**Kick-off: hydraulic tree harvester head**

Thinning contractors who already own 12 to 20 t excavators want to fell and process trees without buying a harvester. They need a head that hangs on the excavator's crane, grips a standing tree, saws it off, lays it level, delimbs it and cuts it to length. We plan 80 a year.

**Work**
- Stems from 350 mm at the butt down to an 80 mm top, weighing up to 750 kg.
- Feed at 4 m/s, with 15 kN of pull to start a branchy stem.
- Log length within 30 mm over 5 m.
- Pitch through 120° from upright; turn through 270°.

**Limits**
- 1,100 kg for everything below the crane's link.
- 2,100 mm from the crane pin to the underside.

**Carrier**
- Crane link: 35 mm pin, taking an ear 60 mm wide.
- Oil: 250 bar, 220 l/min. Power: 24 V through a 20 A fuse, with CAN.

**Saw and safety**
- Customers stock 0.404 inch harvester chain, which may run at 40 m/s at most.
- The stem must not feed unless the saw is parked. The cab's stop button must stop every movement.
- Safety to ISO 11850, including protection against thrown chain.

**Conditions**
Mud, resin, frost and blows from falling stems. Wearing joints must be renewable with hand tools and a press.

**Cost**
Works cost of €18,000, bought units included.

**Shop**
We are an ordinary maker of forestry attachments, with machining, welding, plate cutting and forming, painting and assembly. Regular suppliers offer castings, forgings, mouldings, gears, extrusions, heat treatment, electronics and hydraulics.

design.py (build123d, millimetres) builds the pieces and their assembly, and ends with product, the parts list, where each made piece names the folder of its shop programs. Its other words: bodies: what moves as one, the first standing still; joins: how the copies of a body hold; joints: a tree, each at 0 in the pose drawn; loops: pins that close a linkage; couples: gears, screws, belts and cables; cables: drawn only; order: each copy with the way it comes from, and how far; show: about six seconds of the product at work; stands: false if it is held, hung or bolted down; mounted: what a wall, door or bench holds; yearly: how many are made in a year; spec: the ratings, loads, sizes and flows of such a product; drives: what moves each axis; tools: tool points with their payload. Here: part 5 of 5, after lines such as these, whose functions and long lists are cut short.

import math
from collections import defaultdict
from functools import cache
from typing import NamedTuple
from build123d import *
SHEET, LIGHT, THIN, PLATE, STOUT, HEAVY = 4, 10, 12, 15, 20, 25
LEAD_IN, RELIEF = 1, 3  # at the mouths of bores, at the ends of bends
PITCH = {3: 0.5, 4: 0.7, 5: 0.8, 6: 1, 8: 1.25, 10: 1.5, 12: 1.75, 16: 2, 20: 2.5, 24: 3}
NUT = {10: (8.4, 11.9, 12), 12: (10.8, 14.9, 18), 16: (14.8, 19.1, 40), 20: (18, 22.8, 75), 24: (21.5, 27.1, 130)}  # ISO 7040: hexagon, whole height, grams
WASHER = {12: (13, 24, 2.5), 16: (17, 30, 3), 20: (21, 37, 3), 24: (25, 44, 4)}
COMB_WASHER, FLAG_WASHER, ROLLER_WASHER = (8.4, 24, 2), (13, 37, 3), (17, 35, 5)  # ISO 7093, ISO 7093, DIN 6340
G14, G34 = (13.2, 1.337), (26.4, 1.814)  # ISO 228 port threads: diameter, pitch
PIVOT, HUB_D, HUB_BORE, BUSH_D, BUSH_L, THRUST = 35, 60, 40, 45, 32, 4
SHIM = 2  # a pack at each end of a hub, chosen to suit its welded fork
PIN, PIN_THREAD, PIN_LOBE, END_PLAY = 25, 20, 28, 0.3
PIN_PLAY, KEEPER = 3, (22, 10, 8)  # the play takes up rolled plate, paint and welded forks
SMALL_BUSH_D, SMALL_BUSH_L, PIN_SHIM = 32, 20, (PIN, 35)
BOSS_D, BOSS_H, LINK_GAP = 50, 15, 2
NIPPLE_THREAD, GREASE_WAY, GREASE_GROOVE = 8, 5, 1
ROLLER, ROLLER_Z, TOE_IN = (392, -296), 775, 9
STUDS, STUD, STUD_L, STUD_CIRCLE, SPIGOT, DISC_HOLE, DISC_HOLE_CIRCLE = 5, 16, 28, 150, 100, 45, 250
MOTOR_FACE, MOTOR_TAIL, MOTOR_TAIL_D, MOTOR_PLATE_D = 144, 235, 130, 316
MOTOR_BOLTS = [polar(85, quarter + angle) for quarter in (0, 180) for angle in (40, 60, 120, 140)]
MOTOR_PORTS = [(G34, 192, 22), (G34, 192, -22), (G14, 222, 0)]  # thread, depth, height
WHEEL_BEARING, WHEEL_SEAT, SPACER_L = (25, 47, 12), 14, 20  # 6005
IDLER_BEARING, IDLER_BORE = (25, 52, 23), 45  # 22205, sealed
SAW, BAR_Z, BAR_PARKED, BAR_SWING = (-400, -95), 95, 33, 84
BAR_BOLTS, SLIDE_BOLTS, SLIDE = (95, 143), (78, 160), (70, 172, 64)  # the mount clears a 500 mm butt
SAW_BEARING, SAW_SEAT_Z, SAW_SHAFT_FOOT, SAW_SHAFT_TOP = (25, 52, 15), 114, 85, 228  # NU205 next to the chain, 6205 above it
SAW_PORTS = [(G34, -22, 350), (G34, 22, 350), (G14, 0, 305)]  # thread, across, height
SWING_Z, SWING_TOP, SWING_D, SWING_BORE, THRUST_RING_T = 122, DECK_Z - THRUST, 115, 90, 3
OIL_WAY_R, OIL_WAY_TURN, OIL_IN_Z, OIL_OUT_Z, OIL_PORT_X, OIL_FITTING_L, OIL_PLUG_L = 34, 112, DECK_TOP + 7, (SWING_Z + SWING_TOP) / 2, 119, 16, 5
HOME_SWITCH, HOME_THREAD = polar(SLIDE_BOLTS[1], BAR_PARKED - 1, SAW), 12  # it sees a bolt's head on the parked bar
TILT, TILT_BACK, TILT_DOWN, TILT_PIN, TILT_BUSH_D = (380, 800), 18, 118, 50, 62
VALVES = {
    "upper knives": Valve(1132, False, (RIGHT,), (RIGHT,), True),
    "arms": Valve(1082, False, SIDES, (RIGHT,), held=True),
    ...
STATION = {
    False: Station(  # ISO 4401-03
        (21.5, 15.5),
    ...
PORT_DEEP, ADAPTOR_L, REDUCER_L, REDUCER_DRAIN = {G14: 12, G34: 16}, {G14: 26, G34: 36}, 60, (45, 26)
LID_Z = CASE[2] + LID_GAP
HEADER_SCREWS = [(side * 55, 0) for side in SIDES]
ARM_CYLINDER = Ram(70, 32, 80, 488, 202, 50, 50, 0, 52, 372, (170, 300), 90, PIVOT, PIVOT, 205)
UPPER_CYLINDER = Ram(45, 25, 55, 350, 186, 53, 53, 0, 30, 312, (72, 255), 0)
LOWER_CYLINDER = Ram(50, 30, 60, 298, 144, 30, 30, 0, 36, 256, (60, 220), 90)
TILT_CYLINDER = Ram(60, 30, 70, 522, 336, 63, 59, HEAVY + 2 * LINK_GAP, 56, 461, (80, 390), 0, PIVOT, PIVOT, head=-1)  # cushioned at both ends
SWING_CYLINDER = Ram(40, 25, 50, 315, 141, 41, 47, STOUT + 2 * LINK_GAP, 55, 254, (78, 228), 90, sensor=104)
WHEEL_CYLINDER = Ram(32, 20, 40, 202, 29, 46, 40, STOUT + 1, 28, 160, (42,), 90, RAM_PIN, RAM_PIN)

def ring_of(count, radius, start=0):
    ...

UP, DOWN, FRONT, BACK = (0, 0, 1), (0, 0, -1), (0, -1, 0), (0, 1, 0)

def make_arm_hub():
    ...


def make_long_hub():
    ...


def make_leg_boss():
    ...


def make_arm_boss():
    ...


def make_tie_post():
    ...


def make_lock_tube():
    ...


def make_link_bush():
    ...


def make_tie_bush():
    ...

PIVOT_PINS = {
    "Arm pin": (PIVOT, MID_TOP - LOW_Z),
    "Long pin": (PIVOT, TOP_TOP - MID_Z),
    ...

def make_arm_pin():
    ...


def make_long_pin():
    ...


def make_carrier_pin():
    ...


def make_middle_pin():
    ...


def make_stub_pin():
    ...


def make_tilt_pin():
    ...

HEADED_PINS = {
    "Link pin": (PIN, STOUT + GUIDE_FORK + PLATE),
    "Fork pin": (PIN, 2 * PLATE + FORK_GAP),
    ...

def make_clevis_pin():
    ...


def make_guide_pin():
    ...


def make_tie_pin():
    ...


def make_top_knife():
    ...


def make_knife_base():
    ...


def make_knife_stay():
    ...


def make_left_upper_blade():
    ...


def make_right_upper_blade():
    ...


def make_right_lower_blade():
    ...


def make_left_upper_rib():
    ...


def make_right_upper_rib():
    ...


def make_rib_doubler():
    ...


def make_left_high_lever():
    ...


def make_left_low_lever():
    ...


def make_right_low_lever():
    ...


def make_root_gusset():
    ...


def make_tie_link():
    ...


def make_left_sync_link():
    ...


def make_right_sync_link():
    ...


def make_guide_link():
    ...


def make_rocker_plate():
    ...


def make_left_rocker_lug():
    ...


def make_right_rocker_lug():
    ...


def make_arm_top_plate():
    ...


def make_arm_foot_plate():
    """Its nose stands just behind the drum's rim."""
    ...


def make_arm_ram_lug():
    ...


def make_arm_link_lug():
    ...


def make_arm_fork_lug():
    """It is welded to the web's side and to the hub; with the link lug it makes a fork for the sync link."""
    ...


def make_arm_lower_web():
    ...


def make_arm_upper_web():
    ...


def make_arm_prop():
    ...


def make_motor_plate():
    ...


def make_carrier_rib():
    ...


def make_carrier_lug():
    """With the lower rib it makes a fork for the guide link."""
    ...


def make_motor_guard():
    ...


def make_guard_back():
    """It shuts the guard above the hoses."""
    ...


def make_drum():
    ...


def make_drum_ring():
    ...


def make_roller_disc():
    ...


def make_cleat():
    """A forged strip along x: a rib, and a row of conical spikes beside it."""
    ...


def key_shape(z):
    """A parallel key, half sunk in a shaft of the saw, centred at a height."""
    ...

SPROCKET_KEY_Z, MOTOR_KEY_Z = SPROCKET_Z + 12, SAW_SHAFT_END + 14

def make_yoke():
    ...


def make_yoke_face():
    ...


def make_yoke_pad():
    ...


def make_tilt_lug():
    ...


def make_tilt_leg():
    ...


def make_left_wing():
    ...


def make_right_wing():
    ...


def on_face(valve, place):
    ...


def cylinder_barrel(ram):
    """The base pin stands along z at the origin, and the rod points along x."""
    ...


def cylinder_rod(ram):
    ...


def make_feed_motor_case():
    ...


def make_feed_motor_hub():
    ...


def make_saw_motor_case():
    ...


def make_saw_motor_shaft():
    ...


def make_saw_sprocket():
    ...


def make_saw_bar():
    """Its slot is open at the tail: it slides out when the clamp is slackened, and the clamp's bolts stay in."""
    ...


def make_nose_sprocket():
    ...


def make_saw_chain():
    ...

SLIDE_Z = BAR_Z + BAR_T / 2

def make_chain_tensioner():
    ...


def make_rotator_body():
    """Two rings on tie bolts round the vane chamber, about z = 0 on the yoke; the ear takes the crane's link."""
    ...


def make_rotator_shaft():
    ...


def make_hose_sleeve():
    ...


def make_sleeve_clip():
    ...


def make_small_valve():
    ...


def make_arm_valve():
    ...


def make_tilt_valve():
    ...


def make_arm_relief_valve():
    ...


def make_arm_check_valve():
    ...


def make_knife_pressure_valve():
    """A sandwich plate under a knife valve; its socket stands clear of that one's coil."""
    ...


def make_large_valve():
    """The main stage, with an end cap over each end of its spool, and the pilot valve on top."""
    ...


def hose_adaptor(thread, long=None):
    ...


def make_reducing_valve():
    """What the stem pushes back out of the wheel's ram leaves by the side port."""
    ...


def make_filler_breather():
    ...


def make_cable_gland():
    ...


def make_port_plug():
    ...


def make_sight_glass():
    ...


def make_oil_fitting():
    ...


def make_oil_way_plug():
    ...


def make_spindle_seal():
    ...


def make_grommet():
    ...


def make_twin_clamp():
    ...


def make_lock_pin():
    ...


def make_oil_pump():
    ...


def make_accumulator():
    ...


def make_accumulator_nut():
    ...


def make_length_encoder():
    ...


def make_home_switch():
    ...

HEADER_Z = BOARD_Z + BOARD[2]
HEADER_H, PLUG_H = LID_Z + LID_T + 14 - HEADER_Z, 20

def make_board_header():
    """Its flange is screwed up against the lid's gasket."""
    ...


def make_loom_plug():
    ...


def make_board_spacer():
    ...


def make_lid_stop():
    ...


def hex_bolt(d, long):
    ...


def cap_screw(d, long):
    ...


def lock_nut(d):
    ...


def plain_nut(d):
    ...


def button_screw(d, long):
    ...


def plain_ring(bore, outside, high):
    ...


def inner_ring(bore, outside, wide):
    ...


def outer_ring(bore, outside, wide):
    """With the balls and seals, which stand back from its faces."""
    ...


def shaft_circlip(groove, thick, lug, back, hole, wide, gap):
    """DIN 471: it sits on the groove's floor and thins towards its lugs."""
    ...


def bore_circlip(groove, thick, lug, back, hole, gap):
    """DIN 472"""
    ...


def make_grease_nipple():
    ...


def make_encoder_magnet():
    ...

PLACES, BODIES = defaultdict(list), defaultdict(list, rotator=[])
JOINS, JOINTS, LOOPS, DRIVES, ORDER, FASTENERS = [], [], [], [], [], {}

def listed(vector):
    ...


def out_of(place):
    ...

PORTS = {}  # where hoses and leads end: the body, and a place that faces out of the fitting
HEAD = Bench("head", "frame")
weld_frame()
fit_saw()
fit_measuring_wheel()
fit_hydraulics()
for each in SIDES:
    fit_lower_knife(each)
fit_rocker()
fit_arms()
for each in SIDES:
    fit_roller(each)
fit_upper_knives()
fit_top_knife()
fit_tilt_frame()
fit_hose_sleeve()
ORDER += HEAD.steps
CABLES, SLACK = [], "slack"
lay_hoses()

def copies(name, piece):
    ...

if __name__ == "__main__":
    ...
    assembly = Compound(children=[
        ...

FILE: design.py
        *copies("Right lower blade", make_right_lower_blade()),  # Right lower blade
        *copies("Middle pin", make_middle_pin()),  # Middle pin
        *copies("Rocker plate", make_rocker_plate()),  # Rocker plate
        *copies("Left rocker lug", make_left_rocker_lug()),  # Left rocker lug
        *copies("Right rocker lug", make_right_rocker_lug()),  # Right rocker lug
        *copies("Left sync link", make_left_sync_link()),  # Left sync link
        *copies("Link bush", make_link_bush()),  # Link bush
        *copies("Right sync link", make_right_sync_link()),  # Right sync link
        *copies("Arm hub", make_arm_hub()),  # Arm hub
        *copies("Arm foot plate", make_arm_foot_plate()),  # Arm foot plate
        *copies("Arm lower web", make_arm_lower_web()),  # Arm lower web
        *copies("Arm link lug", make_arm_link_lug()),  # Arm link lug
        *copies("Arm fork lug", make_arm_fork_lug()),  # Arm fork lug
        *copies("Arm upper web", make_arm_upper_web()),  # Arm upper web
        *copies("Arm ram lug", make_arm_ram_lug()),  # Arm ram lug
        *copies("Arm prop", make_arm_prop()),  # Arm prop
        *copies("Arm top plate", make_arm_top_plate()),  # Arm top plate
        *copies("Arm boss", make_arm_boss()),  # Arm boss
        *copies("Arm pin", make_arm_pin()),  # Arm pin
        *copies("Stub pin", make_stub_pin()),  # Stub pin
        *copies("Motor plate", make_motor_plate()),  # Motor plate
        *copies("Carrier rib", make_carrier_rib()),  # Carrier rib
        *copies("Carrier lug", make_carrier_lug()),  # Carrier lug
        *copies("Long hub", make_long_hub()),  # Long hub
        *copies("Guide link", make_guide_link()),  # Guide link
        *copies("Guide pin", make_guide_pin()),  # Guide pin
        *copies("Carrier pin", make_carrier_pin()),  # Carrier pin
        *copies("Motor guard", make_motor_guard()),  # Motor guard
        *copies("Guard back", make_guard_back()),  # Guard back
        *copies("Drum", make_drum()),  # Drum
        *copies("Roller disc", make_roller_disc()),  # Roller disc
        *copies("Drum ring", make_drum_ring()),  # Drum ring
        *copies("Cleat", make_cleat()),  # Cleat
        *copies("Tie link", make_tie_link()),  # Tie link
        *copies("Tie bush", make_tie_bush()),  # Tie bush
        *copies("Left upper blade", make_left_upper_blade()),  # Left upper blade
        *copies("Root gusset", make_root_gusset()),  # Root gusset
        *copies("Left upper rib", make_left_upper_rib()),  # Left upper rib
        *copies("Rib doubler", make_rib_doubler()),  # Rib doubler
        *copies("Left low lever", make_left_low_lever()),  # Left low lever
        *copies("Left high lever", make_left_high_lever()),  # Left high lever
        *copies("Long pin", make_long_pin()),  # Long pin
        *copies("Right upper blade", make_right_upper_blade()),  # Right upper blade
        *copies("Right upper rib", make_right_upper_rib()),  # Right upper rib
        *copies("Right low lever", make_right_low_lever()),  # Right low lever
        *copies("Tie post", make_tie_post()),  # Tie post
        *copies("Tie pin", make_tie_pin()),  # Tie pin
        *copies("Knife base", make_knife_base()),  # Knife base
        *copies("Top knife", make_top_knife()),  # Top knife
        *copies("Knife stay", make_knife_stay()),  # Knife stay
        *copies("Yoke", make_yoke()),  # Yoke
        *copies("Yoke face", make_yoke_face()),  # Yoke face
        *copies("Yoke pad", make_yoke_pad()),  # Yoke pad
        *copies("Tilt lug", make_tilt_lug()),  # Tilt lug
        *copies("Tilt leg", make_tilt_leg()),  # Tilt leg
        *copies("Leg boss", make_leg_boss()),  # Leg boss
        *copies("Left wing", make_left_wing()),  # Left wing
        *copies("Right wing", make_right_wing()),  # Right wing
        *copies("Lock tube", make_lock_tube()),  # Lock tube
        *copies("Tilt pin", make_tilt_pin()),  # Tilt pin
        *copies("Clevis pin", make_clevis_pin()),  # Clevis pin
        *copies("Grease nipple", make_grease_nipple()),  # Grease nipple
        *copies("Oil pump", make_oil_pump()),  # Oil pump
        *copies("Filler breather", make_filler_breather()),  # Filler breather
        *copies("Sight glass", make_sight_glass()),  # Sight glass
        *copies("Oil fitting", make_oil_fitting()),  # Oil fitting
        *copies("Oil way plug", make_oil_way_plug()),  # Oil way plug
        *copies("Spindle seal", make_spindle_seal()),  # Spindle seal
        *copies("Grommet", make_grommet()),  # Grommet
        *copies("Twin clamp", make_twin_clamp()),  # Twin clamp
        *copies("Lock pin", make_lock_pin()),  # Lock pin
        *copies("Pivot shims", plain_ring(PIVOT, BUSH_D, SHIM)),  # Pivot shims
        *copies("Tilt shims", plain_ring(TILT_PIN, TILT_BUSH_D, SHIM)),  # Tilt shims
        *copies("Link shims", plain_ring(*PIN_SHIM, LINK_GAP - END_PLAY)),  # Link shims

        *copies("Tie shims", plain_ring(*PIN_SHIM, PIN_PLAY - END_PLAY)),  # Tie shims
        *copies("Idler shims", plain_ring(*PIN_SHIM, THRUST - END_PLAY)),  # Idler shims
        *copies("Idler bearing outer ring", outer_ring(*IDLER_BEARING)),  # Idler bearing outer ring
        *copies("Idler bearing inner ring", inner_ring(*IDLER_BEARING)),  # Idler bearing inner ring
        *copies("Chain tensioner", make_chain_tensioner()),  # Chain tensioner
        *copies("Swing cylinder barrel", cylinder_barrel(SWING_CYLINDER)),  # Swing cylinder barrel
        *copies("Swing cylinder rod", cylinder_rod(SWING_CYLINDER)),  # Swing cylinder rod
        *copies("Saw bearing outer ring", outer_ring(*SAW_BEARING)),  # Saw bearing outer ring
        *copies("Saw bearing inner ring", inner_ring(*SAW_BEARING)),  # Saw bearing inner ring
        *copies("Saw roller bearing outer ring", outer_ring(*SAW_BEARING)),  # Saw roller bearing outer ring
        *copies("Saw roller bearing inner ring", inner_ring(*SAW_BEARING)),  # Saw roller bearing inner ring
        *copies("Bore circlip", bore_circlip(55, 2, 6.7, 4.7, 2.5, 7.6)),  # Bore circlip
        *copies("Sprocket key", key_shape(SPROCKET_KEY_Z)),  # Sprocket key
        *copies("Saw motor case", make_saw_motor_case()),  # Saw motor case
        *copies("Saw motor shaft", make_saw_motor_shaft()),  # Saw motor shaft
        *copies("Housing circlip", shaft_circlip(76.5, 2.5, 8.6, 7.4, 3, 6, 9.3)),  # Housing circlip
        *copies("Saw sprocket", make_saw_sprocket()),  # Saw sprocket
        *copies("Saw bar", make_saw_bar()),  # Saw bar
        *copies("Nose sprocket", make_nose_sprocket()),  # Nose sprocket
        *copies("Saw chain", make_saw_chain()),  # Saw chain
        *copies("Large adaptor", hose_adaptor(G34)),  # Large adaptor
        *copies("Small adaptor", hose_adaptor(G14)),  # Small adaptor
        *copies("Home switch", make_home_switch()),  # Home switch
        *copies("Wheel bearing outer ring", outer_ring(*WHEEL_BEARING)),  # Wheel bearing outer ring
        *copies("Wheel bearing inner ring", inner_ring(*WHEEL_BEARING)),  # Wheel bearing inner ring
        *copies("Encoder magnet", make_encoder_magnet()),  # Encoder magnet
        *copies("Axle circlip", shaft_circlip(23.9, 1.2, 4.4, 3, 2, 4, 4.2)),  # Axle circlip
        *copies("Length encoder", make_length_encoder()),  # Length encoder
        *copies("Wheel ram barrel", cylinder_barrel(WHEEL_CYLINDER)),  # Wheel ram barrel
        *copies("Wheel ram rod", cylinder_rod(WHEEL_CYLINDER)),  # Wheel ram rod
        *copies("Reducing valve", make_reducing_valve()),  # Reducing valve
        *copies("Port plug", make_port_plug()),  # Port plug
        *copies("Small valve", make_small_valve()),  # Small valve
        *copies("Tilt valve", make_tilt_valve()),  # Tilt valve
        *copies("Arm valve", make_arm_valve()),  # Arm valve
        *copies("Arm relief valve", make_arm_relief_valve()),  # Arm relief valve
        *copies("Arm check valve", make_arm_check_valve()),  # Arm check valve
        *copies("Knife pressure valve", make_knife_pressure_valve()),  # Knife pressure valve
        *copies("Large valve", make_large_valve()),  # Large valve
        *copies("Accumulator", make_accumulator()),  # Accumulator
        *copies("Accumulator nut", make_accumulator_nut()),  # Accumulator nut
        *copies("Board spacer", make_board_spacer()),  # Board spacer
        *copies("Board header", make_board_header()),  # Board header
        *copies("Lid stop", make_lid_stop()),  # Lid stop
        *copies("Loom plug", make_loom_plug()),  # Loom plug
        *copies("Cable gland", make_cable_gland()),  # Cable gland
        *copies("Lower cylinder barrel", cylinder_barrel(LOWER_CYLINDER)),  # Lower cylinder barrel
        *copies("Lower cylinder rod", cylinder_rod(LOWER_CYLINDER)),  # Lower cylinder rod
        *copies("Arm cylinder barrel", cylinder_barrel(ARM_CYLINDER)),  # Arm cylinder barrel
        *copies("Arm cylinder rod", cylinder_rod(ARM_CYLINDER)),  # Arm cylinder rod
        *copies("Feed motor case", make_feed_motor_case()),  # Feed motor case
        *copies("Feed motor hub", make_feed_motor_hub()),  # Feed motor hub
        *copies("Upper cylinder barrel", cylinder_barrel(UPPER_CYLINDER)),  # Upper cylinder barrel
        *copies("Upper cylinder rod", cylinder_rod(UPPER_CYLINDER)),  # Upper cylinder rod
        *copies("Rotator body", make_rotator_body()),  # Rotator body
        *copies("Rotator shaft", make_rotator_shaft()),  # Rotator shaft
        *copies("Tilt cylinder barrel", cylinder_barrel(TILT_CYLINDER)),  # Tilt cylinder barrel
        *copies("Tilt cylinder rod", cylinder_rod(TILT_CYLINDER)),  # Tilt cylinder rod
        *copies("Hose sleeve", make_hose_sleeve()),  # Hose sleeve
        *copies("Sleeve clip", make_sleeve_clip()),  # Sleeve clip
        *copies("Bolt M10x16", hex_bolt(10, 16)),  # Bolt M10x16
        *copies("Bolt M10x25", hex_bolt(10, 25)),  # Bolt M10x25
        *copies("Bolt M10x30", hex_bolt(10, 30)),  # Bolt M10x30
        *copies("Bolt M12x25", hex_bolt(12, 25)),  # Bolt M12x25
        *copies("Bolt M12x30", hex_bolt(12, 30)),  # Bolt M12x30
        *copies("Bolt M12x35", hex_bolt(12, 35)),  # Bolt M12x35
        *copies("Bolt M12x40", hex_bolt(12, 40)),  # Bolt M12x40
        *copies("Bolt M16x60", hex_bolt(16, 60)),  # Bolt M16x60
        *copies("Bolt M16x100", hex_bolt(16, 100)),  # Bolt M16x100
        *copies("Bolt M8x16", hex_bolt(8, 16)),  # Bolt M8x16
        *copies("Bolt M8x20", hex_bolt(8, 20)),  # Bolt M8x20
        *copies("Bolt M8x25", hex_bolt(8, 25)),  # Bolt M8x25
        *copies("Bolt M8x55", hex_bolt(8, 55)),  # Bolt M8x55
        *copies("Button screw M10x35", button_screw(10, 35)),  # Button screw M10x35
        *copies("Cap screw M10x30", cap_screw(10, 30)),  # Cap screw M10x30
        *copies("Cap screw M10x60", cap_screw(10, 60)),  # Cap screw M10x60
        *copies("Cap screw M3x10", cap_screw(3, 10)),  # Cap screw M3x10
        *copies("Cap screw M3x12", cap_screw(3, 12)),  # Cap screw M3x12
        *copies("Cap screw M4x12", cap_screw(4, 12)),  # Cap screw M4x12
        *copies("Cap screw M4x40", cap_screw(4, 40)),  # Cap screw M4x40
        *copies("Cap screw M5x16", cap_screw(5, 16)),  # Cap screw M5x16
        *copies("Cap screw M5x50", cap_screw(5, 50)),  # Cap screw M5x50
        *copies("Cap screw M5x90", cap_screw(5, 90)),  # Cap screw M5x90
        *copies("Stack bolt", cap_screw(5, 130)),  # Stack bolt
        *copies("Cap screw M6x55", cap_screw(6, 55)),  # Cap screw M6x55
        *copies("Lock nut M10", lock_nut(10)),  # Lock nut M10
        *copies("Lock nut M12", lock_nut(12)),  # Lock nut M12
        *copies("Lock nut M16", lock_nut(16)),  # Lock nut M16
        *copies("Lock nut M20", lock_nut(20)),  # Lock nut M20
        *copies("Lock nut M24", lock_nut(24)),  # Lock nut M24
        *copies("Nut M16", plain_nut(16)),  # Nut M16
        *copies("Washer M12", plain_ring(*WASHER[12])),  # Washer M12
        *copies("Washer M16", plain_ring(*WASHER[16])),  # Washer M16
        *copies("Washer M20", plain_ring(*WASHER[20])),  # Washer M20
        *copies("Washer M24", plain_ring(*WASHER[24])),  # Washer M24
        *copies("Comb washer", plain_ring(*COMB_WASHER)),  # Comb washer
        *copies("Flag washer", plain_ring(*FLAG_WASHER)),  # Flag washer
        *copies("Roller washer", plain_ring(*ROLLER_WASHER)),  # Roller washer
    ])

BLACK, YELLOW = "#2c2e33 paint", "#f2a20c paint"
S355, WEAR, ALLOY = "structural steel S355", "wear steel 450 HB", "alloy steel 42CrMo4"

# Material and finish of what is made here; all other made pieces are S355, painted black
STOCK = [
    (WEAR, YELLOW, ["Top knife"]),
    (S355, YELLOW, ["Knife base", "Knife stay", "Saw cover", "Motor guard", "Guard back"]),
    (WEAR, BLACK, ["Wear plate", "Chain shot bar", "Left upper blade", "Right upper blade", "Left upper rib", "Right upper rib", "Left lower blade", "Right lower blade"]),
    (WEAR, "steel", ["Tooth ring"]),
    (ALLOY, BLACK, ["Cleat"]),
    (ALLOY, "steel", [*HEADED_PINS, "Saw shaft", "Saw housing"]),
    ("hardened shaft steel", "steel", [*PIVOT_PINS, "Idler axle"]),  # induction-hardened bar of 42CrMo4V
    ("phosphor bronze", "bronze", ["Pivot bush", "Tilt bush", "Swing bush", "Small bush", "Link bush", "Tie bush", "Clevis bush"]),
    (S355, "zinc steel", ["Chain catcher", "Bar clamp", "Thrust ring"]),
    (S355, "steel", ["Bearing spacer", "Wheel spacer", "Saw spacer"]),
    ("stainless steel 303", "stainless steel", ["Quill"]),
    ("aluminium 7075-T6", "aluminium", ["Manifold"]),
    ("aluminium 6061-T6", "aluminium", ["Controller case", "Controller lid"]),
    ("acetal (POM)", "black plastic", ["Hose comb"]),
    ("foam", "black rubber", ["Lid gasket"]),
    ("FR4", "green plastic", ["Valve board"]),
]


def thread(male, size, start, way, long):
    d, pitch = size if isinstance(size, tuple) else (size, PITCH[size])
    return {"male": male, "d": d, "pitch": pitch, "from": listed(start), "to": listed(Vector(start) + Vector(way) * long)}


def bought(name, grams, finish=BLACK, material="steel", threads=()):
    return {"bought": name, "grams": grams, "finish": finish, "material": material, **({"threads": list(threads)} if threads else {})}


def circlip(name, grams):
    return {**bought(name, grams, "blackened steel", "spring steel"), "flexible": True}


def stem(size, long):
    return [thread(True, size, (0, 0, 0), DOWN, long)]


def cylinder_pair(piece, ram, barrel_grams, rod_grams, rod="chrome"):
    name = f"{'double' if len(ram.ports) == 2 else 'single'}-acting hydraulic cylinder {ram.bore}/{ram.rod} x {ram.stroke}, 250 bar"
    name += ", with stroke sensor 24 V, 0.5 to 4.5 V" if ram.sensor else ", cushioned" if ram == TILT_CYLINDER else ""
    return {f"{piece} barrel": bought(name, barrel_grams), f"{piece} rod": bought(name, rod_grams, rod)}


ROTATOR_UNIT, FEED_MOTOR = "hydraulic vane motor rotator 10 t, 2.2 kNm at 250 bar", "hydraulic radial piston wheel motor 500 cm3, 250 bar"
SAW_MOTOR, SAW_BAR = "hydraulic bent-axis saw motor 19 cm3, 250 bar", "harvester saw bar 640 mm for 0.404 inch chain, with nose sprocket"
IDLER_UNIT, SAW_ROLLER_UNIT = "sealed spherical roller bearing 25 x 52 x 23, 49 kN", "cylindrical roller bearing NU205, 25 x 52 x 15, 32 kN"
BOUGHT = {
    "Rotator body": bought(ROTATOR_UNIT, 34000),
    "Rotator shaft": bought(ROTATOR_UNIT, 14000),
    "Feed motor case": bought(FEED_MOTOR, 21000, threads=[thread(False, 12, (*p, MOTOR_FACE), DOWN, 26) for p in MOTOR_BOLTS] + [thread(False, size, (MOTOR_TAIL_D / 2 - 15, y, z), (-1, 0, 0), PORT_DEEP[size]) for size, z, y in MOTOR_PORTS]),
    "Feed motor hub": bought(FEED_MOTOR, 8000, threads=[thread(True, STUD, (*p, 0), DOWN, STUD_L) for p in ring_of(STUDS, STUD_CIRCLE / 2)]),
    "Saw motor case": bought(SAW_MOTOR, 7000, threads=[thread(False, size, (x, 42, z), FRONT, PORT_DEEP[size]) for size, x, z in SAW_PORTS]),
    "Saw motor shaft": bought(SAW_MOTOR, 400, "steel"),
    "Saw bar": bought(SAW_BAR, 2200, "#e8651e paint"),
    "Nose sprocket": bought(SAW_BAR, 70, "steel"),
    "Saw chain": bought("harvester saw chain 0.404 inch, 2.0 gauge", 550, "steel"),
    "Saw sprocket": bought("rim sprocket 0.404 inch, 12 teeth, bore 25", 450, "steel"),
    "Chain tensioner": bought("saw bar tensioner slide with oil feed", 1500, "steel", threads=[thread(False, 12, (x, 0, SLIDE_Z), UP, 20) for x in BAR_BOLTS] + [thread(False, 10, (x, 0, SWING_Z), DOWN, 18) for x in SLIDE_BOLTS]),
    **cylinder_pair("Arm cylinder", ARM_CYLINDER, 8000, 4400),
    **cylinder_pair("Upper cylinder", UPPER_CYLINDER, 3400, 1900, "blackened steel"),
    **cylinder_pair("Lower cylinder", LOWER_CYLINDER, 2700, 1700),
    **cylinder_pair("Tilt cylinder", TILT_CYLINDER, 5400, 3000),
    **cylinder_pair("Swing cylinder", SWING_CYLINDER, 2100, 1300),
    **cylinder_pair("Wheel ram", WHEEL_CYLINDER, 950, 600),
    "Small valve": bought("4/3 proportional valve ISO 4401-03, 60 l/min, with set pressure reduction and port reliefs, 24 V 30 W coils", 2100),
    "Knife pressure valve": bought("proportional 3-way pressure reducing sandwich valve ISO 4401-03, 20 to 210 bar, 24 V 30 W coil", 1500),
    "Arm valve": bought("4/3 proportional valve ISO 4401-03, 60 l/min, with both lines drained in the middle and set pressure reduction, 24 V 30 W coils", 2100),
    "Arm relief valve": bought("double relief sandwich valve ISO 4401-03, A and B to T", 1200),
    "Arm check valve": bought("double pilot-operated check sandwich valve ISO 4401-03, in A and B", 1000),
    "Stack bolt": bought("socket head bolt M5 x 130 for stacked valves ISO 4401-03, class 12.9", 22, "blackened steel", threads=[thread(True, 5, (0, 0, -108), DOWN, 22)]),
    "Tilt valve": bought("4/4 proportional valve ISO 4401-03, 60 l/min, with float position and port reliefs, 24 V 30 W coils", 2100),
    "Large valve": bought("piloted 4/3 proportional valve ISO 4401-07, 250 l/min, with port reliefs and make-up checks, 24 V 30 W coils", 9500),
    "Large adaptor": bought("hose adaptor G3/4 with swivel nut", 190, "zinc steel", threads=stem(G34, PORT_DEEP[G34] - 2)),
    "Small adaptor": bought("hose adaptor G1/4 with swivel nut", 50, "zinc steel", threads=stem(G14, PORT_DEEP[G14] - 2)),
    "Reducing valve": bought("three-way pressure reducing and relieving valve G1/4, 30 bar", 130, "zinc steel", threads=stem(G14, PORT_DEEP[G14] - 2)),
    "Port plug": bought("port plug G3/4 with seal", 100, "zinc steel", threads=stem(G34, 10)),
    "Filler breather": bought("filler breather G3/4 with spill valve", 60, "black plastic", "PA6-GF30", stem(G34, 10)),
    "Sight glass": bought("oil sight glass G3/4", 35, "aluminium", "aluminium", stem(G34, 10)),
    "Oil fitting": bought("straight hose fitting M8x1", 8, "zinc steel", threads=stem((NIPPLE_THREAD, 1), 7)),
    "Oil way plug": bought("socket screw plug M8x1 with sealing coat", 2, "blackened steel", threads=stem((NIPPLE_THREAD, 1), OIL_PLUG_L)),
    "Spindle seal": bought("radial shaft seal DIN 3760 AS 42 x 55 x 7, FKM", 10, "black rubber", "rubber"),
    "Grommet": bought("rubber grommet 30 x 40 for 10 mm plate, NBR", 14, "black rubber", "rubber"),
    "Twin clamp": bought("twin hose clamp DIN 3015-3 for 13 mm, with spacer", 55, "black plastic", "PP"),
    "Lock pin": bought("ball lock pin 25 x 75", 520, "stainless steel"),
    "Pivot shims": bought("shim washers DIN 988 35 x 45, pack of 0.5 to 3.5", 10, "steel"),
    "Tilt shims": bought("shim washers DIN 988 50 x 62, pack of 0.5 to 3.5", 16, "steel"),
    "Link shims": bought("shim washers DIN 988 25 x 35, pack of 0.5 to 3", 6, "steel"),
    "Tie shims": bought("shim washers DIN 988 25 x 35, pack of 1 to 4", 10, "steel"),
    "Idler shims": bought("shim washers DIN 988 25 x 35, pack of 2.5 to 5", 14, "steel"),
    "Comb washer": bought("large washer ISO7093 M8, 24 x 2", 6, "zinc steel"),
    "Flag washer": bought("large washer ISO7093 M12, 37 x 3", 22, "zinc steel"),
    "Roller washer": bought("hardened washer DIN 6340 M16, 35 x 5", 29, "blackened steel"),
    **{f"Lock nut M{d}": bought(f"lock nut ISO 7040 M{d}, class 10", grams, "zinc steel", threads=[thread(False, d, (0, 0, 0), UP, whole)]) for d, (_, whole, grams) in NUT.items()},
    "Idler bearing outer ring": bought(IDLER_UNIT, 170, "steel"),
    "Idler bearing inner ring": bought(IDLER_UNIT, 70, "steel"),
    "Saw roller bearing outer ring": bought(SAW_ROLLER_UNIT, 95, "steel"),  # packed with grease
    "Saw roller bearing inner ring": bought(SAW_ROLLER_UNIT, 40, "steel"),
    "Cable gland": {"bought": "GLAND M16"},
    "Oil pump": bought("chain oil dosing pump 24 V 20 W, G3/4", 700, threads=stem(G34, 10)),
    "Accumulator": bought("diaphragm accumulator 0.32 l, 250 bar", 1900, threads=[thread(True, (30, 1.5), (0, 0, -LIGHT), DOWN, 22)]),
    "Accumulator nut": bought("thin nut M30x1.5", 110, "zinc steel", threads=[thread(False, (30, 1.5), (0, 0, 0), UP, 15)]),
    "Length encoder": bought("magnetic encoder 36 mm, 24 V, IP67", 90, "aluminium", "aluminium"),
    "Home switch": bought("inductive proximity switch M12x1 with lock nut, range 4 mm, 24 V", 50, "nickel", "brass", [thread(True, (HOME_THREAD, 1), (0, 0, 0), DOWN, PLATE)]),
    "Board header": bought("sealed board header with panel flange, 48 pins, 13 A", 70, "black plastic", "PBT-GF30", [thread(False, 4, (0, 0, HEADER_H - 12), DOWN, 12), *[thread(False, 3, (*p, LID_Z - HEADER_Z), DOWN, 8) for p in HEADER_SCREWS]]),
    "Loom plug": bought("sealed loom plug, 48 pins, 13 A", 70, "black plastic", "PBT-GF30"),
    "Board spacer": bought("aluminium round spacer M3 x 5, plain, outside 6", 0.3, "aluminium", "aluminium"),
    "Lid stop": bought("spacer ring 4.2 x 6 x 2", 0.2, "brass", "brass"),
    "Hose sleeve": bought("spiral hose guard 74", 600, "black plastic", "HDPE"),
    "Sleeve clip": bought("P-clip 74 x 20", 90, "blackened steel"),
    "Saw bearing outer ring": {"bought": "BEARING 6205"},  # shielded, C3; those of the wheel are sealed
    "Saw bearing inner ring": {"bought": "BEARING 6205"},
    "Wheel bearing outer ring": {"bought": "BEARING 6005"},
    "Wheel bearing inner ring": {"bought": "BEARING 6005"},
    "Encoder magnet": {"bought": "MAGNET 6x3"},
    "Grease nipple": bought("grease nipple M8x1, DIN 71412 A, straight", 4.4, "zinc steel", threads=stem((NIPPLE_THREAD, 1), 5.5)),
    "Housing circlip": circlip("shaft circlip DIN 471 80 x 2.5, groove 76.5 x 2.65", 27),
    "Axle circlip": circlip("shaft circlip DIN 471 25 x 1.2, groove 23.9 x 1.3", 1.8),
    "Bore circlip": circlip("bore circlip DIN 472 52 x 2, groove 55 x 2.15", 8.8),
    "Sprocket key": bought("parallel key DIN6885 A 8 x 7 x 20", 8, "steel"),
    **FASTENERS,
}
SPECIAL = {name: (material, finish) for material, finish, names in STOCK for name in names}
MADE = {name: dict(zip(("folder", "material", "finish"), (name.lower().replace(" ", "_"), *SPECIAL.get(name, (S355, BLACK))))) for name in PLACES if name not in BOUGHT}
GRIP = {"right arm": 20, "right upper knife": 38, "left lower knife": 44, "right lower knife": 44, "measuring arm": 8}  # on a 250 mm stem


def gallery_flow(gallery, port, bar):
    """Between a gallery's adaptor and the farthest valve."""
    valve, adaptor = VALVES["upper knives"], PORTS[gallery][1]
    station = STATION[valve.large]
    ends = [listed(adaptor.position - out_of(adaptor) * LEAD_IN), listed(on_face(valve, station.ports[port]) + Vector(FRONT) * LEAD_IN)]
    return {"of": "oil", "bar": bar, "in": ends[port == "t"], "out": ends[port == "p"], "bore": station.port - 1}


FLOWS = [gallery_flow("pressure", "p", 250), gallery_flow("return", "t", 20)]

product = {
    "name": "Two-roller tree harvester head",
    "yearly": 80,
    "pieces": {**MADE, **BOUGHT},
    "bodies": dict(BODIES),
    "joins": JOINS,
    "joints": JOINTS,
    "loops": LOOPS,
    "couples": [{"follows": "nose sprocket", "drive": "sprocket", "between": ["Nose sprocket-1", "Saw sprocket-1"], "belt": "Saw chain-1"}],
    "drives": DRIVES,
    "tools": [{"on": "Wear plate-1", "at": [0, -150, ROLLER_Z], "payload_kg": 750}],  # rollers and knives carry the stem against this plate
    # Oil: 250 bar and 220 l/min from the carrier, by the pressure, return and drain hoses to the manifold. A large valve drives
    # the two feed motors, another the saw motor. Small ones are set to 160 bar for the arms (whose accumulator is on the closing
    # line, behind check valves) and 60 for the bar's swing; the tilt valve floats while the tree falls. Under each knife valve, a proportional valve
    # gives 200 bar for felling and about 65 for feeding, and relieves when the stem pushes the knives open. The measuring
    # wheel's ram hangs on a 30 bar valve that relieves to the drain, the rotator on its own hose pair from the crane.
    # 24 V (to 32 V), 20 A: from the carrier by the control cable (with CAN) to the loom plug, then through the board's 15 A fuse.
    # Sixteen valve coils (1.25 A) and the oil pump (0.8 A) each have a current-limited high-side switch, and a lead from the plug.
    # They return through a shunt for each valve and one common cut-off switch: a lead that chafes to earth moves nothing, and
    # current that wasn't asked for opens the cut-off. A self-resetting fuse feeds the sensors, each by its lead: the length
    # encoder and the bar's home switch on three divided inputs, the stroke sensors of the arm cylinder (stem diameter) and of the
    # swing cylinder (depth of cut) on two analogue ones. 3.3 V, 0.5 A: the board's regulator (72 V input), for the processor and
    # the CAN driver. The feed is blocked unless the bar is home. The cab's stop button cuts the 24 V, and all spools spring to
    # their middle, which is closed but for the arms', where the check valves shut. On the carrier, it also lets one valve spring
    # shut in the rotator's hoses, and another spring open from the pressure hose to the return.
    "cables": CABLES,
    "order": ORDER,
    "show": [
        {"move": {**GRIP, "tilt": 1 - TILT_BACK, "rotator": 25}, "seconds": 1},
        {"move": {"bar swing": BAR_SWING, "sprocket": 2160}, "seconds": 0.9},
        {"move": {"bar swing": 0}, "seconds": 0.5},
        {"move": {"tilt": 90}, "seconds": 1.1},
        {"move": {"left roller": 720, "right roller": 720, "measuring wheel": 1755, "idler": 2865, "rotator": -40}, "seconds": 1.5},
        {"move": {**dict.fromkeys(GRIP, 0), "tilt": 0, "rotator": 0}, "seconds": 1.3},
    ],
    "stands": False,
    "mounted": ["Rotator body-1"],  # its ear hangs on the crane's link, and swings there
    "spec": {"grams": 900000, "volts": 24, "flows": FLOWS},
}
